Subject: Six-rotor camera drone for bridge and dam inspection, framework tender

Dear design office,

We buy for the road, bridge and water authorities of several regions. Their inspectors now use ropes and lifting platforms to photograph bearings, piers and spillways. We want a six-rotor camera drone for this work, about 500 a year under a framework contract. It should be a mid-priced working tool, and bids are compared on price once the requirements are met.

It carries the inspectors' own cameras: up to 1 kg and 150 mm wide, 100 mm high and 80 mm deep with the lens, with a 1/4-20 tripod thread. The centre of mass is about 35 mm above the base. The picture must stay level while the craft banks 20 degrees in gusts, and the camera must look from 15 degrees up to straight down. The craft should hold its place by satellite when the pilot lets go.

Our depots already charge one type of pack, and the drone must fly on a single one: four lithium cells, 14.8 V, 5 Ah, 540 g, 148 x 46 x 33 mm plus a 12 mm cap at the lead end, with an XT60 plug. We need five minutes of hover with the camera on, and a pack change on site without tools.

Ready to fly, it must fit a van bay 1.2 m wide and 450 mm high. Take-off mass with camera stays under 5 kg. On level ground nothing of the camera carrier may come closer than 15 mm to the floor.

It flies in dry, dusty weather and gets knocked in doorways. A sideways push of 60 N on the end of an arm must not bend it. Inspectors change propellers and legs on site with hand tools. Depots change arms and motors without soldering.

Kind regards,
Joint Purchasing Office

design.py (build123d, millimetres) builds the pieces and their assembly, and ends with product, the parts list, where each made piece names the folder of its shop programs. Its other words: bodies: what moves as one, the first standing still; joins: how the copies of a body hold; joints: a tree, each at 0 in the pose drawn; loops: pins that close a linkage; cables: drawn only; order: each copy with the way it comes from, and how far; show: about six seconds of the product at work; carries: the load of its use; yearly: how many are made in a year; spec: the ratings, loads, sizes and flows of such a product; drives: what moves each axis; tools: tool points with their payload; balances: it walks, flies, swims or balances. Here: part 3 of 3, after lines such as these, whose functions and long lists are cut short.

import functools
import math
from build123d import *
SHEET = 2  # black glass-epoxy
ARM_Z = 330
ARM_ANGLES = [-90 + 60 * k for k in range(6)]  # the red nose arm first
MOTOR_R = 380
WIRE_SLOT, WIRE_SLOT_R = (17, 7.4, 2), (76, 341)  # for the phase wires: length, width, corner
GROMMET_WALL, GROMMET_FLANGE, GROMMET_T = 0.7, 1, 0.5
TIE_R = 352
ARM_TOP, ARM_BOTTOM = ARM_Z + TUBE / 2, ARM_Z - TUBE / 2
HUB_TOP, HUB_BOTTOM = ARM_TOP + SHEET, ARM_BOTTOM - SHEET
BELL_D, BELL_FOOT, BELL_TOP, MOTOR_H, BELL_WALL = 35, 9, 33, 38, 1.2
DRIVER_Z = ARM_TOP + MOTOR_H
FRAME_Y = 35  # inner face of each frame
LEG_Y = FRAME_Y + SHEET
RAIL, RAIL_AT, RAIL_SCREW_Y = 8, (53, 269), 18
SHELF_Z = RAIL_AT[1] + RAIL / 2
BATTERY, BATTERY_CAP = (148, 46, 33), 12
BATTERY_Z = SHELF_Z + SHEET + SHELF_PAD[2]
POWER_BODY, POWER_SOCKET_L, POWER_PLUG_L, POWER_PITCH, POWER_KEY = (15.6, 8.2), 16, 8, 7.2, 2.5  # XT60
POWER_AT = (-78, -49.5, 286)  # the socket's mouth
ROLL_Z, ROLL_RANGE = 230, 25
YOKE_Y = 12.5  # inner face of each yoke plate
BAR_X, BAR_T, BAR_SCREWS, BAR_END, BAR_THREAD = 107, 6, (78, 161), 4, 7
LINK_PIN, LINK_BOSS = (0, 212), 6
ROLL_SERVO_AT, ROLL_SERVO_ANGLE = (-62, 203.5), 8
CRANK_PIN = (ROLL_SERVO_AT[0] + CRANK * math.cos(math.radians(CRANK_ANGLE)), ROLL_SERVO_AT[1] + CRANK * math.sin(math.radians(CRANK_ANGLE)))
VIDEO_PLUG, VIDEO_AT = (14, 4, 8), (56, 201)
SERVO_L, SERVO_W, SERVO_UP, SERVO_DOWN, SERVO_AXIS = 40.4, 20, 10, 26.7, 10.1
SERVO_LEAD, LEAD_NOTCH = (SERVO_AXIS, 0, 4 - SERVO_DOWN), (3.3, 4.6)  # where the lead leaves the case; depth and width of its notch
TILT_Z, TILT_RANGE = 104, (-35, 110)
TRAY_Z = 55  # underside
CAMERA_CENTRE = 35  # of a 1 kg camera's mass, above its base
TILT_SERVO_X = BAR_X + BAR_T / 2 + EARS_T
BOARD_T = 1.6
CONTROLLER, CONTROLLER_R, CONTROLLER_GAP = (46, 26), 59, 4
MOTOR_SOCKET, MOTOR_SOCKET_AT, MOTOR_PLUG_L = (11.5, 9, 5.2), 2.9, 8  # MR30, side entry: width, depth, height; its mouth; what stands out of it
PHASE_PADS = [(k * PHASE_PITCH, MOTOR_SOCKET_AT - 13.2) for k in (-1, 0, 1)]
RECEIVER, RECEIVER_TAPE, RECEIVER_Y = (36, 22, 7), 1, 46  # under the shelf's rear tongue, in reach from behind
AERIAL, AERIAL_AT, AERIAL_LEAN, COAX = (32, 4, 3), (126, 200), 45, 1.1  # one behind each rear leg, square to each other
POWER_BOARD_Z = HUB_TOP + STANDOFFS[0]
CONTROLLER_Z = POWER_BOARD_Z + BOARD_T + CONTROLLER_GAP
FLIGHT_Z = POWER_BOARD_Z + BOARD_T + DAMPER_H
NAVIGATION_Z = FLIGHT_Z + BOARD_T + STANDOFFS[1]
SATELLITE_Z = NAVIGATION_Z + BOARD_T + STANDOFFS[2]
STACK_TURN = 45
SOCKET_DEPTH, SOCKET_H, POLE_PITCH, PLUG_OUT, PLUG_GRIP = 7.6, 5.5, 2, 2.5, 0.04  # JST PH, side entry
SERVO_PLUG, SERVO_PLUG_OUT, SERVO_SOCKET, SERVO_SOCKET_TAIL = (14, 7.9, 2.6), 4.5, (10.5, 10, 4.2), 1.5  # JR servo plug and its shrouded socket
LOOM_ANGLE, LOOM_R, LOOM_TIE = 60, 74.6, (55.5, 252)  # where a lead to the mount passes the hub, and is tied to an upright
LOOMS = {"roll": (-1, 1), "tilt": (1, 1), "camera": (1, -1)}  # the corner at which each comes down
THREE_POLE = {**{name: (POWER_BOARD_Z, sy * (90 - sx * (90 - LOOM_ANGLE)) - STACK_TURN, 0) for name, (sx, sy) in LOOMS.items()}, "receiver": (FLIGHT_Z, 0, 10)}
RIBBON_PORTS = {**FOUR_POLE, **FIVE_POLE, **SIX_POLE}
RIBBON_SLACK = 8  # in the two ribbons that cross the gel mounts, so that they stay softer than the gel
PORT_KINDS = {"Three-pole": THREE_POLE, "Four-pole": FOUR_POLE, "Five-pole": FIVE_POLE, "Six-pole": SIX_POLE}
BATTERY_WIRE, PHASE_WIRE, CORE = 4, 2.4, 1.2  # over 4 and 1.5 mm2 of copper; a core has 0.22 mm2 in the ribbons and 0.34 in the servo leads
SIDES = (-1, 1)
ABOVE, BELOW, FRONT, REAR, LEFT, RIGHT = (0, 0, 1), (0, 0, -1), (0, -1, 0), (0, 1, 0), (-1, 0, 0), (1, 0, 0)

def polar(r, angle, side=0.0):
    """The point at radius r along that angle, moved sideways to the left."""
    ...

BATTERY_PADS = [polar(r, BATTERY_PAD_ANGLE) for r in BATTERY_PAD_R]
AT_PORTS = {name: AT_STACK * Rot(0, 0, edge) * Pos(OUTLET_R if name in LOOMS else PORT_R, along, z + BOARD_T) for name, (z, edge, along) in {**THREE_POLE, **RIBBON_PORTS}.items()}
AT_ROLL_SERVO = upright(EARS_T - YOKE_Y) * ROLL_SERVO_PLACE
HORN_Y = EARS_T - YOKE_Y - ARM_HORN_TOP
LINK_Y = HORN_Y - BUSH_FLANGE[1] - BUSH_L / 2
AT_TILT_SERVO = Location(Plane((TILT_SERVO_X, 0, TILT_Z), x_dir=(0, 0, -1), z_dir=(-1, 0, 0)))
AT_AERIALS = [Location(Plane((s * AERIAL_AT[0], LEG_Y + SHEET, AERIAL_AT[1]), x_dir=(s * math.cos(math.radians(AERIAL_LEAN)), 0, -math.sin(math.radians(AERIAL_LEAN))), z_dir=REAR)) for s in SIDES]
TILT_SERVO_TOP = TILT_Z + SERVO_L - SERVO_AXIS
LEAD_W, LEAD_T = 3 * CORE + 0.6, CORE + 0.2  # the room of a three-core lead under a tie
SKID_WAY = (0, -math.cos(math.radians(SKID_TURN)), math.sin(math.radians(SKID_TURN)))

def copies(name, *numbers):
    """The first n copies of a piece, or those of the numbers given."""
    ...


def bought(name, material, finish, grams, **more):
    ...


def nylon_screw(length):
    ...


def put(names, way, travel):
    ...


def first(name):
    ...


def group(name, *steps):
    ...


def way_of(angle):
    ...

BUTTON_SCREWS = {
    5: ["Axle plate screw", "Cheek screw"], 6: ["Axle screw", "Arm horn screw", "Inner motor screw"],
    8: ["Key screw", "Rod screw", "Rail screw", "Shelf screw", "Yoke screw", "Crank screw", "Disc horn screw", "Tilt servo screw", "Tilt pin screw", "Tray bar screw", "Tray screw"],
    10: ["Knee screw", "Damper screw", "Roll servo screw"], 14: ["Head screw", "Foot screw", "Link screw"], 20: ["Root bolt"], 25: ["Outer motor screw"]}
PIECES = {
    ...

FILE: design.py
    "Servo tie": bought("cable tie 2.5 x 160, nylon, 80 N", "PA6", "black plastic", 0.4, flexible=True),
    "Grommet": bought("oval rubber grommet for a 17 x 7.4 slot, 1 mm wall", "rubber EPDM", "black rubber", 0.1),
    "Leg patch": bought("self-adhesive hook-and-loop patch 18 x 22", "fabric", "#2a2a2d fabric", 0.3),
    "Dome screw": nylon_screw(8), "Stack screw": nylon_screw(6),
    "Three-pole socket": bought("keyed, shrouded servo socket 1x3, 2.54 mm pitch, side entry, 3 A", "PA6", "black plastic", 0.5),
    "Three-pole plug": bought("keyed JR servo plug, three poles, 2.54 mm pitch, 3 A", "PA6", "black plastic", 0.3),
    "Four-pole socket": bought("keyed socket JST S4B-PH-SM4-TB, 4 poles, 2 A", "PA6", "#e9e4d2 plastic", 0.4),
    "Four-pole plug": bought("keyed plug JST PHR-4, 4 poles, 2 A", "PA6", "white plastic", 0.2),
    "Five-pole socket": bought("keyed socket JST S5B-PH-SM4-TB, 5 poles, 2 A", "PA6", "#e9e4d2 plastic", 0.5),
    "Five-pole plug": bought("keyed plug JST PHR-5, 5 poles, 2 A", "PA6", "white plastic", 0.25),
    "Six-pole socket": bought("keyed socket JST S6B-PH-SM4-TB, 6 poles, 2 A", "PA6", "#e9e4d2 plastic", 0.6),
    "Six-pole plug": bought("keyed plug JST PHR-6, 6 poles, 2 A", "PA6", "white plastic", 0.3),
    "Propeller washer": bought("washer NF E25-514 M6, 14 x 1.2", "steel", "blackened steel", 1.2),
    "Roll bearing inner ring": {"bought": "BEARING 685"}, "Roll bearing outer ring": {"bought": "BEARING 685"},
    "Tilt bearing inner ring": {"bought": "BEARING 684"}, "Tilt bearing outer ring": {"bought": "BEARING 684"},
    "Tilt clip": {"bought": "DIN6799 3.2"},
    **{name: {"bought": "ISO4762 M3x20"} for name in ("Hub bolt", "Damper bolt")}, **{name: {"bought": "ISO4762 M2.5x8"} for name in ("Driver screw", "Socket screw")},
    "Skid set screw": {"bought": "ISO4026 M3x4"}, "Propeller nut": {"bought": "ISO7040 M6"}, "Standoff nut": {"bought": "ISO4032 M3"}, "Socket nut": {"bought": "ISO4032 M2.5"}, "Axle washer": {"bought": "ISO7089 M3"},
    **{name: {"bought": "ISO10511 M3"} for name in ("Hub nut", "Root nut", "Knee nut", "Roll servo nut", "Link nut")},
    **{name: {"bought": f"ISO7380 M3x{length}", "finish": "stainless steel"} for length, names in BUTTON_SCREWS.items() for name in names},
}
PIECES["Rail screw"]["finish"] = "blackened steel"

ROTORS = range(1, 7)
ARMS = ["Nose arm-1", *copies("Arm", 5)]
PROPELLERS = [f"{'Clockwise' if n % 2 else 'Anticlockwise'} propeller-{(n + 1) // 2}" for n in ROTORS]
motor_fixed = lambda n: [f"Motor base-{n}", f"Motor stator-{n}", f"Motor windings-{n}", *copies("Motor bearing", 2 * n - 1, 2 * n)]
motor_turning = lambda n: [f"Motor bell-{n}", f"Motor magnets-{n}", f"Motor shaft-{n}"]
driver_screws = lambda n: copies("Driver screw", 3 * n - 2, 3 * n - 1, 3 * n)

BODIES = {
    "frame": ["Lower hub plate-1"],
    **{f"rotor {n}": [*motor_turning(n), f"Propeller driver-{n}", *driver_screws(n), PROPELLERS[n - 1], f"Propeller washer-{n}", f"Propeller nut-{n}"] for n in ROTORS},
    "yoke": [*copies("Yoke plate", 2), *copies("Yoke spacer", 4), *copies("Yoke screw", 16), "Roll hub-1", *copies("Roll bearing outer ring", 2), *copies("Servo case", 2),
             *copies("Roll servo screw", 4), *copies("Roll servo nut", 4), "Pivot bar-1", "Servo bar-1", *copies("Tilt servo screw", 4), "Tilt bearing outer ring-1", "Camera socket-1", "Servo tie-1"],
    "crank": ["Servo output-1", "Arm horn-1", "Arm horn screw-1", "Link bush-1", "Crank screw-1"],
    "link": ["Roll link-1"],
    "tray": ["Tray-1", *copies("Cheek", 2), *copies("Tray bar", 2), *copies("Tray bar screw", 4), *copies("Tray screw", 4), *copies("Tray pad", 2), "Servo output-2", "Disc horn-1",
             "Disc horn screw-1", *copies("Cheek screw", 2), "Tilt pin-1", "Tilt pin screw-1", "Tilt bearing inner ring-1", "Tilt clip-1"],
}

BOARD_AT = {POWER_BOARD_Z: "Distribution board-1", FLIGHT_Z: "Flight board-1", NAVIGATION_Z: "Navigation board-1", SATELLITE_Z: "Satellite board-1"}
PORTS = [(kind, n, port) for kind, ports in PORT_KINDS.items() for n, port in enumerate(ports.values(), 1)]
sockets_on = lambda height: [f"{kind} socket-{n}" for kind, n, (z, _, _) in PORTS if z == height]

# Every steel screw and stud in tapped metal, and the plain nuts, are set with medium threadlocker, for which there is no join
JOINS = [
    *[[f"Skid plug-{n}", f"Skid-{2 - n % 2}", "press"] for n in range(1, 5)],
    *[[f"Skid foot-{n}", f"Skid-{2 - n % 2}", "snap"] for n in range(1, 5)],
    ["Roll bearing outer ring-1", "Roll hub-1", "press"], ["Tilt bearing outer ring-1", "Pivot bar-1", "press"], ["Tilt clip-1", "Tilt pin-1", "snap"],
    *[[f"Cable tie-{n}", ARMS[n - 1], "tie"] for n in ROTORS],
    *[[f"Battery strap-{n}", "Battery-1", "tie"] for n in (1, 2)],
    ["Battery pad-1", "Battery shelf-1", "glue"], ["Tray pad-1", "Tray-1", "glue"], ["Tray pad-2", "Tray-1", "glue"],
    ["Receiver-1", "Battery shelf-1", "glue"], ["Aerial-1", "Leg-3", "glue"], ["Aerial-2", "Leg-4", "glue"], ["Camera socket-1", "Yoke plate-1", "glue"], ["Patch antenna-1", "Satellite board-1", "solder"],
    ["Power plug-1", "Power socket-1", "press"], ["Servo tie-1", "Servo case-2", "tie"], ["Leg patch-1", "Leg-3", "glue"],
    *[[f"Loom tie-{n}", f"Gear frame-{1 + (sy > 0)}", "tie"] for n, (_, sy) in enumerate(LOOMS.values(), 1)],
    *[[f"{kind} socket-{n}", BOARD_AT[z], "solder"] for kind, n, (z, _, _) in PORTS],
    *[[f"{kind} plug-{n}", f"{kind} socket-{n}", "press"] for kind, n, _ in PORTS],
    *[[pin, board, "solder"] for n in ROTORS for pin in (*copies("Power pin", 2 * n - 1, 2 * n), f"Bus header-{n}") for board in ("Distribution board-1", f"Motor controller-{n}")],
    *[[f"{part}-{n}", f"Motor controller-{n}", "solder"] for n in ROTORS for part in ("Capacitor", "Motor socket")],
    *[[f"Capacitor bead-{n}", f"{part}-{n}", "glue"] for n in ROTORS for part in ("Capacitor", "Motor controller")],
    *[[f"Motor plug-{n}", f"Motor socket-{n}", "press"] for n in ROTORS],
]

along_brace = lambda n, s: way_of(ARM_ANGLES[n - 1] + 30 + 90 * s)  # brace n runs anticlockwise from key n


def both_faces(name, count, travel):
    return [put(copies(name, count)[:count // 2], FRONT, travel), put(copies(name, count)[count // 2:], REAR, travel)]


# The wires go in with their pieces. Each arm is wired on the bench and gets its plug there; the battery leads come soldered to the power stage,
# and are soldered into the cups of their socket and sleeved once that is screwed to its bracket.
# The motors' inner pieces come joined. The gear is stacked up on its front frame, which lies flat, so that the mount and its sleeves drop on to the standing axle.
ORDER = [
    first("Lower hub plate-1"),
    *[group(f"arm {n}", first(ARMS[n - 1]), put(copies("Grommet", n, n + 6), ABOVE, 5), put(motor_fixed(n) + motor_turning(n), ABOVE, 15), put(f"Inner motor screw-{n}", BELOW, 30),
            {"put": [f"Cable tie-{n}"], "in_place": "tied"}) for n in ROTORS],
    *[put(f"@arm {n}", ABOVE, 15) for n in ROTORS],
    put(copies("Dome lug", 2) + copies("Damper sleeve", 4), ABOVE, 15),
    group("upper plate", first("Upper hub plate-1"), put(copies("Low standoff", 4), ABOVE, 10), put(copies("Standoff nut", 4), BELOW, 10)),
    put("@upper plate", ABOVE, 20),
    put(copies("Root bolt", 6), BELOW, 25), put(copies("Root nut", 6), ABOVE, 10),
    put(copies("Hub bolt", 16), ABOVE, 25), put(copies("Hub nut", 16), BELOW, 10),

    group("rear ring", first("Corner key-4"), put("Brace-4", along_brace(4, 1), 35), put("Brace-3", along_brace(3, -1), 35),
          put("Corner key-5", along_brace(4, 1), 35), put("Corner key-3", along_brace(3, -1), 35)),
    group("ring", first("Corner key-1"), put("Brace-1", along_brace(1, 1), 35), put("Brace-6", along_brace(6, -1), 35),
          put("Corner key-2", along_brace(1, 1), 35), put("Corner key-6", along_brace(6, -1), 35), put(copies("Brace", 2, 5), REAR, 35),
          put("@rear ring", REAR, 35), put(copies("Key screw", 12), BELOW, 12)),
    put("@ring", BELOW, 15),
    put(copies("Outer motor screw", 6), BELOW, 30),

    group("hub", first("Roll hub-1"), put(["Roll bearing outer ring-1", "Roll bearing inner ring-1"], FRONT, 10), put("Inner sleeve-1", REAR, 30),
          put(["Roll bearing outer ring-2", "Roll bearing inner ring-2"], REAR, 10)),
    group("tilt drive", first("Servo bar-1"), put(["Servo case-2", "Servo output-2"], RIGHT, 25), put(copies("Tilt servo screw", 4), RIGHT, 12), put("Disc horn-1", LEFT, 10)),
    group("tilt pivot", first("Pivot bar-1"), put(["Tilt bearing outer ring-1", "Tilt bearing inner ring-1"], LEFT, 10), put("Tilt pin-1", RIGHT, 15), put("Tilt clip-1", BELOW, 10)),
    group("camera tray", first("Tray-1"), put(copies("Tray bar", 2), BELOW, 10), put(copies("Tray screw", 4), ABOVE, 12), put(copies("Tray pad", 2), ABOVE, 5)),
    group("mount", first("Yoke plate-1"), put(["Servo case-1", "Servo output-1"], REAR, 25), put(copies("Roll servo screw", 4), FRONT, 14), put(copies("Roll servo nut", 4), REAR, 30),
          put("@hub", REAR, 10), put("@tilt drive", REAR, 10), put("@tilt pivot", REAR, 10), put(copies("Yoke spacer", 4), REAR, 10), put("Yoke plate-2", REAR, 15),
          *both_faces("Yoke screw", 16, 12), put("Camera socket-1", FRONT, 10),
          put("Cheek-1", RIGHT, 10), put("Tilt pin screw-1", RIGHT, 10), put("Cheek-2", LEFT, 10), put(["Disc horn screw-1", *copies("Cheek screw", 2)], LEFT, 12),
          put("@camera tray", BELOW, 20), put(copies("Tray bar screw", 1, 3), LEFT, 12), put(copies("Tray bar screw", 2, 4), RIGHT, 12),
          put("Arm horn-1", FRONT, 10), put("Arm horn screw-1", FRONT, 10), {"put": ["Servo tie-1"], "in_place": "tied"}),
    *[group(f"damper {n}", first(f"Damper block-{n}"), put(f"Gear damper-{n}", ABOVE, 5), put(f"Gear damper-{n + 4}", BELOW, 15), put(f"Damper spacer-{n}", ABOVE, 30),
            put(f"Damper washer-{n}", BELOW, 5), put(f"Damper screw-{n}", BELOW, 12)) for n in range(1, 5)],
    *[group(f"frame {n}", first(f"Gear frame-{n}"), put(f"Axle plate-{n}", inside, 10), put(copies("Axle plate screw", 2 * n - 1, 2 * n), outside, 10),
            put(copies("Leg", 2 * n - 1, 2 * n), outside, 10),
            put(copies("Knee screw", 2 * n - 1, 2 * n), outside, 14), put(copies("Knee nut", 2 * n - 1, 2 * n), inside, 10),
            put(f"@damper {2 * n - 1}", inside, 10), put(f"@damper {2 * n}", inside, 10), *([put("Socket bracket-1", FRONT, 10)] if n == 1 else []),
            put(copies("Head screw", *range(4 * n - 3, 4 * n + 1)), outside, 18))
      for n, inside, outside in ((1, REAR, FRONT), (2, FRONT, REAR))],
    group("shelf", first("Battery shelf-1"), put(copies("Battery rail", 2), BELOW, 10), put(copies("Shelf screw", 4), ABOVE, 12), put("Battery pad-1", ABOVE, 10)),
    group("gear", first("@frame 1"), put("Link screw-1", FRONT, 20), put("Link bush-2", REAR, 12), put("Roll link-1", REAR, 12), put("Link nut-1", REAR, 10), put("Link bush-1", REAR, 5),
          put("Roll axle-1", REAR, 10), put("Axle washer-1", FRONT, 5), put("Axle screw-1", FRONT, 10), put("Outer sleeve-1", REAR, 75),
          put("@mount", REAR, 75), put("Crank screw-1", FRONT, 12), put("Outer sleeve-2", REAR, 25), put("@shelf", REAR, 30),
          put(copies("Leg rod", 4) + copies("Skid clamp", 1, 2), REAR, 10), put(copies("Foot rod", 2), REAR, 10), put(copies("Skid clamp", 3, 4), REAR, 10), put("@frame 2", REAR, 20),
          put("Axle washer-2", REAR, 5), put("Axle screw-2", REAR, 10), *both_faces("Rail screw", 4, 12), *both_faces("Rod screw", 8, 12), *both_faces("Foot screw", 4, 18),
          put(copies("Skid", 2), FRONT, 200), put(copies("Skid set screw", 1, 3), RIGHT, 10), put(copies("Skid set screw", 2, 4), LEFT, 10),
          put(copies("Skid plug", 1, 2), SKID_WAY, 10), put(copies("Skid plug", 3, 4), REAR, 10), put(copies("Skid foot", 4), BELOW, 8),
          put("Receiver-1", BELOW, 10), put(copies("Aerial", 2), REAR, 10)),
    put("@gear", BELOW, 20),
    put(copies("Damper bolt", 4), ABOVE, 25),

    group("power stage", first("Distribution board-1"), put(copies("Power pin", 12) + copies("Bus header", 6) + sockets_on(POWER_BOARD_Z), ABOVE, 10), put(copies("Motor controller", 6), ABOVE, 10),
          put(copies("Capacitor", 6) + copies("Motor socket", 6), ABOVE, 10), {"put": copies("Capacitor bead", 6), "in_place": "poured"}),
    put("@power stage", ABOVE, 20), *[put(f"Motor plug-{n}", way_of(a), 8) for n, a in zip(ROTORS, ARM_ANGLES)],
    put("Power socket-1", BELOW, 20), put(copies("Socket screw", 2), BELOW, 12), put(copies("Socket nut", 2), ABOVE, 5),
    put(copies("Board damper", 4), ABOVE, 25),
    group("flight", first("Flight board-1"), put(sockets_on(FLIGHT_Z), ABOVE, 10)),
    group("navigation", first("Navigation board-1"), put(sockets_on(NAVIGATION_Z), ABOVE, 10)),
    group("satellite", first("Satellite board-1"), put([*sockets_on(SATELLITE_Z), "Patch antenna-1"], ABOVE, 10)),
    put("@flight", ABOVE, 20), put(copies("Long standoff", 4), ABOVE, 20),
    put("@navigation", ABOVE, 10), put(copies("Top standoff", 4), ABOVE, 15),
    put("@satellite", ABOVE, 10), put(copies("Stack screw", 4), ABOVE, 10),
    *[put(f"{kind} plug-{n}", way_of(STACK_TURN + edge), 10) for kind, n, (_, edge, _) in PORTS],
    {"put": copies("Loom tie", 3), "in_place": "tied"}, put("Leg patch-1", FRONT, 10),

    put("Dome-1", ABOVE, 90), put("Dome screw-1", RIGHT, 12), put("Dome screw-2", LEFT, 12),
    put(copies("Propeller driver", 6), ABOVE, 10), put(copies("Driver screw", 18), ABOVE, 25), put(PROPELLERS, ABOVE, 30),
    put(copies("Propeller washer", 6), ABOVE, 15), put(copies("Propeller nut", 6), ABOVE, 15),

    # The pack comes last, so that no motor can start under a hand
    put("Battery-1", FRONT, 150),
    {"put": copies("Battery strap", 2), "in_place": "tied"},
    put("Power plug-1", BELOW, 12),
]


def cable(d, finish, points):
    """Points are (body, place, direction)."""
    return {"d": d, "finish": finish, "through": [[body, list(Vector(place)), list(Vector(way).normalized())] for body, place, way in points]}


def phase_wire(angle, k):
    """From the motor's base, under the tie, along the inside of the arm, and up into its plug. The middle wire lies on the other two."""
    side, lift, inward = (1 - k) * (PHASE_WIRE / 2 + 0.05), k % 2 * 0.88 * PHASE_WIRE, way_of(angle + 180)
    lying, inside, half_slot = ARM_TOP + GROMMET_T + PHASE_WIRE / 2, ARM_Z - 1.5, WIRE_SLOT[0] / 2
    plug_r, plug_z, bend = CONTROLLER_R + MOTOR_SOCKET_AT + MOTOR_PLUG_L, CONTROLLER_Z + BOARD_T + MOTOR_SOCKET[2] / 2, 3.2 * PHASE_WIRE
    rise = plug_r + bend + lift
    run = [(MOTOR_R - BELL_D / 2 + 1.3, ARM_TOP + 4.5), (TIE_R + 1, lying), (WIRE_SLOT_R[1] + half_slot, lying), (WIRE_SLOT_R[1] - half_slot, inside), (rise + bend, inside)]
    return cable(PHASE_WIRE, "black silicone", [
        *[("frame", (*polar(r, angle, side), z + lift), inward) for r, z in run],
        ("frame", (*polar(rise, angle, side), inside + lift + bend), ABOVE), ("frame", (*polar(rise, angle, -PHASE_PADS[k][0]), plug_z - bend), ABOVE),
        ("frame", (*polar(plug_r, angle, -PHASE_PADS[k][0]), plug_z), inward)])

def battery_leads(s, finish):
    """From the pack's cap to its plug, in front of the legs, and from the socket up through the hub to the distribution board. Side -1 is plus."""
    x, y, bend = POWER_AT[0] + s * POWER_PITCH / 2, POWER_AT[1], 3.3 * BATTERY_WIRE
    low, high, pad = POWER_AT[2] - POWER_PLUG_L, POWER_AT[2] + POWER_SOCKET_L, BATTERY_PADS[s > 0]
    away, toward = {-1: (25, -5), 1: (-25, 0)}[s]
    pack, plug = Vector(-BATTERY[1] / 4 - s * POWER_PITCH / 2, -(BATTERY[0] + BATTERY_CAP) / 2, BATTERY_Z + 6), Vector(x, y, low)
    sag, across = low - bend - (s < 0) * 1.2 * BATTERY_WIRE, Vector(x - pack.X, y - pack.Y).normalized()
    level = lambda point, z: Vector(point.X, point.Y, z)
    return [cable(BATTERY_WIRE, finish, [("frame", pack, BELOW), ("frame", level(pack, sag + bend), BELOW), ("frame", level(pack + across * bend, sag), across),
                                         ("frame", level(plug - across * (low - sag), sag), across), ("frame", plug, ABOVE)]),
            cable(BATTERY_WIRE, finish, [("frame", (x, y, high), ABOVE), ("frame", Vector(x, y, high + bend) + Vector(way_of(away)) * bend, way_of(away)),
                                         ("frame", Vector(*pad, high + bend) - Vector(way_of(toward)) * bend, way_of(toward)), ("frame", (*pad, high + 2 * bend), ABOVE), ("frame", (*pad, POWER_BOARD_Z), ABOVE)])]


def lead(colours, *points):
    """Cores side by side. Points are (body, place, direction, the way across the cores)."""
    return [cable(CORE, f"{colour} plastic", [(body, Vector(place) + Vector(across).normalized() * (k - (len(colours) - 1) / 2) * (CORE + 0.1), way) for body, place, way, across in points])
            for k, colour in enumerate(colours)]


def at_plug(name, out=1, ahead=0, above=0):
    """A point at the back of a plug, or ahead of it, for a lead that leaves (1), rises (0) or arrives (-1)."""
    plane, (back, height) = Plane(AT_PORTS[name]), (SERVO_PLUG_OUT, SERVO_SOCKET[2]) if name in THREE_POLE else (PLUG_OUT, SOCKET_H)
    return "frame", plane.from_local_coords((back + ahead, 0, height / 2 + above)), plane.x_dir * out if out else ABOVE, plane.y_dir


def ribbon(low, high, colours, slack=0):
    """A half loop between two boards of the stack, with a straight run of slack at each plug. Its cores are listed from pole 1: red is plus, black is minus and grey a signal."""
    half = (RIBBON_PORTS[high][0] - RIBBON_PORTS[low][0]) / 2
    loop = [at_plug(low, 1, slack), at_plug(low, 0, slack + half, half), at_plug(high, -1, slack)]
    return lead(colours, at_plug(low), *loop, at_plug(high, -1)) if slack else lead(colours, *loop)


def loom(name):
    """A lead from its outlet at a corner of the distribution board, down through the hub and along an upright, to the roll axis."""
    tangent, (x, z), y = way_of(LOOM_ANGLE + 90), LOOM_TIE, LEG_Y + LEAD_T / 2
    run = [at_plug("tilt")[1:], ((*polar(LOOM_R, LOOM_ANGLE), POWER_BOARD_Z - 0.5), BELOW, tangent),
           ((*polar(LOOM_R, LOOM_ANGLE), HUB_BOTTOM), BELOW, tangent), ((x, y + 4, RAIL_AT[1] + 8), BELOW, LEFT), ((x, y, z + 2), BELOW, LEFT), ((x, y, z - 2), BELOW, LEFT),
           ((x - 10, y, z - 11), LEFT, ABOVE), ((x - 30, FRAME_Y - 7, z - 9), LEFT, ABOVE)]
    return [("frame", *[[side * value for side, value in zip((*LOOMS[name], 1), vector)] for vector in point]) for point in run]


def aerial_lead(s, at):
    """From an end of the receiver, behind the loom, to an aerial."""
    plane = Plane(at)
    return cable(COAX, "grey plastic", [("frame", (s * RECEIVER[0] / 2, RECEIVER_Y, RECEIVER_Z), (s, 0, 0)), ("frame", (s * LOOM_TIE[0], RECEIVER_Y, LOOM_TIE[1] + 4), plane.x_dir),
                                        ("frame", plane.from_local_coords((-AERIAL[0] / 2, 0, AERIAL[2] / 2)), plane.x_dir)])


def on_servo(at, *points):
    """Points of a lead, given from where it leaves the servo's case and in the servo's directions."""
    plane = Plane(at * Pos(*SERVO_LEAD))
    turn = lambda way: plane.from_local_coords(way) - plane.origin
    return [("yoke", plane.from_local_coords(place), turn(way), turn(across)) for place, way, across in points]


SERVO_CORES = ("#4a2c1a", "red", "#e8861c")
RECEIVER_Z = SHELF_Z - RECEIVER_TAPE - RECEIVER[2] / 2
RECEIVER_RISE, RECEIVER_ACROSS = polar(LOOM_R - 1, LOOM_ANGLE, 6), way_of(LOOM_ANGLE + 90)  # beside the tilt servo's lead
RECEIVER_LEAD = [at_plug("receiver"), ("frame", (*polar(LOOM_R - 9, LOOM_ANGLE, 6), FLIGHT_Z + 3), way_of(LOOM_ANGLE), RECEIVER_ACROSS), ("frame", (*RECEIVER_RISE, FLIGHT_Z - 5), BELOW, RECEIVER_ACROSS),
                 ("frame", (*RECEIVER_RISE, BATTERY_Z + 6), BELOW, RECEIVER_ACROSS), ("frame", (RECEIVER_RISE[0] - 10, RECEIVER_RISE[1], RECEIVER_Z + 1), LEFT, ABOVE),
                 ("frame", (RECEIVER[0] / 3, RECEIVER_Y + RECEIVER[1] / 2, RECEIVER_Z), FRONT, ABOVE)]
CAMERA_LEAD_END = (VIDEO_AT[0] - VIDEO_PLUG[0] / 2, -YOKE_Y - SHEET - VIDEO_PLUG[1] / 2, VIDEO_AT[1])

# From the end of the loom each lead crosses the roll joint in a free loop over the hub
ROLL_LEAD = [("frame", (-13, 19, 246), FRONT, ABOVE), ("yoke", (-22, 4, 231), (-1, 0, -1.5), (-1.5, 1.5, 1)),
             *on_servo(AT_ROLL_SERVO, ((-34, -13, 9), RIGHT, BELOW), ((-3, -13, 11), RIGHT, BELOW), ((4.5, -6.5, 11), REAR, BELOW), ((4.5, 0, 4.5), BELOW, FRONT), ((0, 0, 0), LEFT, FRONT))]
# The tilt servo's lead lies flat on the bar and is tied down on the case, below the path of the middle rod
LEAD_X, LEAD_Z, LEAD_BEND = TILT_SERVO_X + LEAD_T / 2, TILT_SERVO_TOP + LEAD_T / 2, 4
TILT_LEAD = [("frame", (13, 19, 246), FRONT, ABOVE), ("yoke", (26, 4, 228), (1, 0, -1), (1, 1, 1)), ("yoke", (60, 4, 206), (1, 0, -0.4), REAR), ("yoke", (98, 2, 188), (1, 0, -0.7), REAR),
             ("yoke", (LEAD_X, 0, BAR_SCREWS[1]), BELOW, REAR), ("yoke", (LEAD_X, 0, LEAD_Z + LEAD_BEND), BELOW, REAR), ("yoke", (LEAD_X + LEAD_BEND, 0, LEAD_Z), RIGHT, REAR),
             ("yoke", (TILT_SERVO_X + SERVO_DOWN, 0, LEAD_Z), RIGHT, REAR), ("yoke", (TILT_SERVO_X + SERVO_DOWN + LEAD_BEND, 0, LEAD_Z - LEAD_BEND), BELOW, REAR),
             *on_servo(AT_TILT_SERVO, ((0, 0, -8), RIGHT, FRONT), ((4, 0, -4), ABOVE, FRONT), ((0, 0, 0), LEFT, FRONT))]
CAMERA_LEAD = [("frame", (15, -23, 234), BELOW, LEFT), ("yoke", (27, -18, 211), (1, 0, -1), (-1, 0, -1)), ("yoke", CAMERA_LEAD_END, RIGHT, BELOW)]

CABLES = [
    *battery_leads(-1, "red silicone"), *battery_leads(1, "black silicone"),
    *[phase_wire(a, k) for a in ARM_ANGLES for k in range(3)],
    *ribbon("supply out", "supply in", ("red", "black", "grey", "grey"), RIBBON_SLACK),
    *ribbon("mount in", "mount out", ("grey", "black", "grey", "grey", "black"), RIBBON_SLACK),
    *ribbon("link out", "link in", ("red", "red", "black", "grey", "grey", "black")),
    *ribbon("satellite out", "satellite in", ("red", "black", "grey", "grey")),
    *lead(SERVO_CORES, *RECEIVER_LEAD), *[aerial_lead(s, at) for s, at in zip(SIDES, AT_AERIALS)],
    # Each lead to the mount has minus on pole 1 of its outlet, plus on pole 2 and the signal on pole 3
    *lead(SERVO_CORES[::-1], *loom("roll"), *ROLL_LEAD),
    *lead(SERVO_CORES, *loom("tilt"), *TILT_LEAD),
    *lead(("white", "red", "black"), *loom("camera"), *CAMERA_LEAD),
]

SPIN = lambda turns: {f"rotor {n}": (-1) ** n * 360 * turns for n in ROTORS}

product = {
    "name": "Six-rotor camera drone",
    "yearly": 500,
    "pieces": PIECES,
    "bodies": BODIES,
    "joins": JOINS,
    "joints": [
        *[{"name": f"rotor {n}", "type": "hinge", "on": "frame", "moves": f"rotor {n}", "at": [*polar(MOTOR_R, a), DRIVER_Z], "axis": [0, 0, 1]} for n, a in zip(ROTORS, ARM_ANGLES)],
        # At full roll and the worst tilt a cheek stays 19 mm above the floor.
        {"name": "roll", "type": "hinge", "on": "frame", "moves": "yoke", "at": [0, 0, ROLL_Z], "axis": [0, 1, 0], "range": [-ROLL_RANGE, ROLL_RANGE]},
        {"name": "roll crank", "type": "hinge", "on": "yoke", "moves": "crank", "at": [ROLL_SERVO_AT[0], HORN_Y, ROLL_SERVO_AT[1]], "axis": [0, 1, 0]},
        {"name": "roll link", "type": "hinge", "on": "crank", "moves": "link", "at": [CRANK_PIN[0], LINK_Y, CRANK_PIN[1]], "axis": [0, 1, 0]},
        {"name": "tilt", "type": "hinge", "on": "yoke", "moves": "tray", "at": [0, 0, TILT_Z], "axis": [1, 0, 0], "range": list(TILT_RANGE)},
    ],
    "loops": [{"between": ["link", "frame"], "at": [LINK_PIN[0], LINK_Y, LINK_PIN[1]], "axis": [0, 1, 0]}],
    "drives": [
        # A propeller hovers the loaded craft at 4,700 rpm and 0.14 N m, and pulls 13 N at 6,400 rpm and the peak torque, where its controller limits the current to 20 A.
        *[{"joint": f"rotor {n}", "by": [f"Motor stator-{n}", f"Motor magnets-{n}"], "rated": 0.2, "peak": 0.25, "speed": 38400} for n in ROTORS],
        # On 6 V a servo gives 1.76 N m at stall and a third of it steadily. The roll servo turns the crank, whose bushes are greased; its figures are those at the link's least ratio
        {"joint": "roll", "by": ["Servo case-1", "Servo output-1"], "rated": 1.05, "peak": 3.1, "speed": 180},
        {"joint": "tilt", "by": ["Servo case-2", "Servo output-2"], "rated": 0.58, "peak": 1.75, "speed": 330},
    ],
    "tools": [{"on": "Tray-1", "at": [0, 0, TRAY_Z + SHEET + CAMERA_CENTRE], "payload_kg": 1}],
    "balances": True,
    "carries": [{"on": ["Tray-1"], "newtons": 10}],
    # 14.8 V, 37 A hovering and 95 A for seconds: battery, two 4 mm2 leads, power plug, distribution board. The plug is the isolator; a stick gesture stops the motors; there is no stop button.
    #   The pack has no cut-out, which would drop the craft: each branch has its fuse, and the flight board sounds the buzzer when the voltage is low.
    #   Rotors 1 to 6, limited to 20 A each: a 30 A fuse and a motor controller each, on two power pins and the bus header; a keyed plug and three 1.5 mm2 phase wires inside the arm.
    #     They sense back voltage, current and their own heat; no encoder, brake or fan. They rectify synchronously and lose about 1 W each in hover.
    #     A resistor on the distribution board gives each its address, and a controller that loses its supply drops off the I2C bus.
    #   Flight board, 0.3 A: a 1 A fuse and the four-core supply ribbon (plus, minus, I2C). Camera mount, 2.6 A: a 4 A fuse and two converters on the distribution board.
    # 6 V, 5 A: step-down converter on the distribution board, for the servos alone.
    #   Roll and tilt servos, 2.3 A each at stall, with their own potentiometers: a three-core lead each; their pulses come from the flight board through resistors and the five-core mount ribbon.
    # 5 V, 0.5 A: a second converter there, with a resettable fuse, for the camera socket alone: three-core lead (minus, plus, shutter).
    # 5 V, 1 A: the flight board's own converter.
    #   Receiver, 0.05 A: sum signal input, three-core lead. Buzzer: on the flight board.
    #   Navigation board, 0.2 A: six-core serial link ribbon. Satellite board, 0.05 A: four-core serial ribbon from the navigation board.
    # 3.3 V, 0.3 A: a linear regulator on each board of the stack, for gyros, accelerometer and pressure sensor; processor, compass and card; satellite receiver.
    "cables": CABLES,
    "order": ORDER,
    "show": [
        {"move": SPIN(2), "seconds": 1, "steady": True},
        {"move": {**SPIN(6), "tilt": 80}, "seconds": 1.5, "steady": True},
        {"move": {**SPIN(9), "tilt": 80, "roll": ROLL_RANGE}, "seconds": 1, "steady": True},
        {"move": {**SPIN(13), "tilt": 80, "roll": -ROLL_RANGE}, "seconds": 1.5, "steady": True},
        {"move": {**SPIN(15), "tilt": 80, "roll": 0}, "seconds": 0.7, "steady": True},
        {"move": {**SPIN(18), "tilt": 0, "roll": 0}, "seconds": 1, "steady": True},
    ],
    "spec": {"grams": 3000, "volts": 14.8,  # the mass aimed at; parts and wires come to about 3,500 g
             "loads": [{"on": "Motor base-1", "newtons": 22, "way": [0, 0, 1]}]},  # the most that this motor pulls on any propeller
}
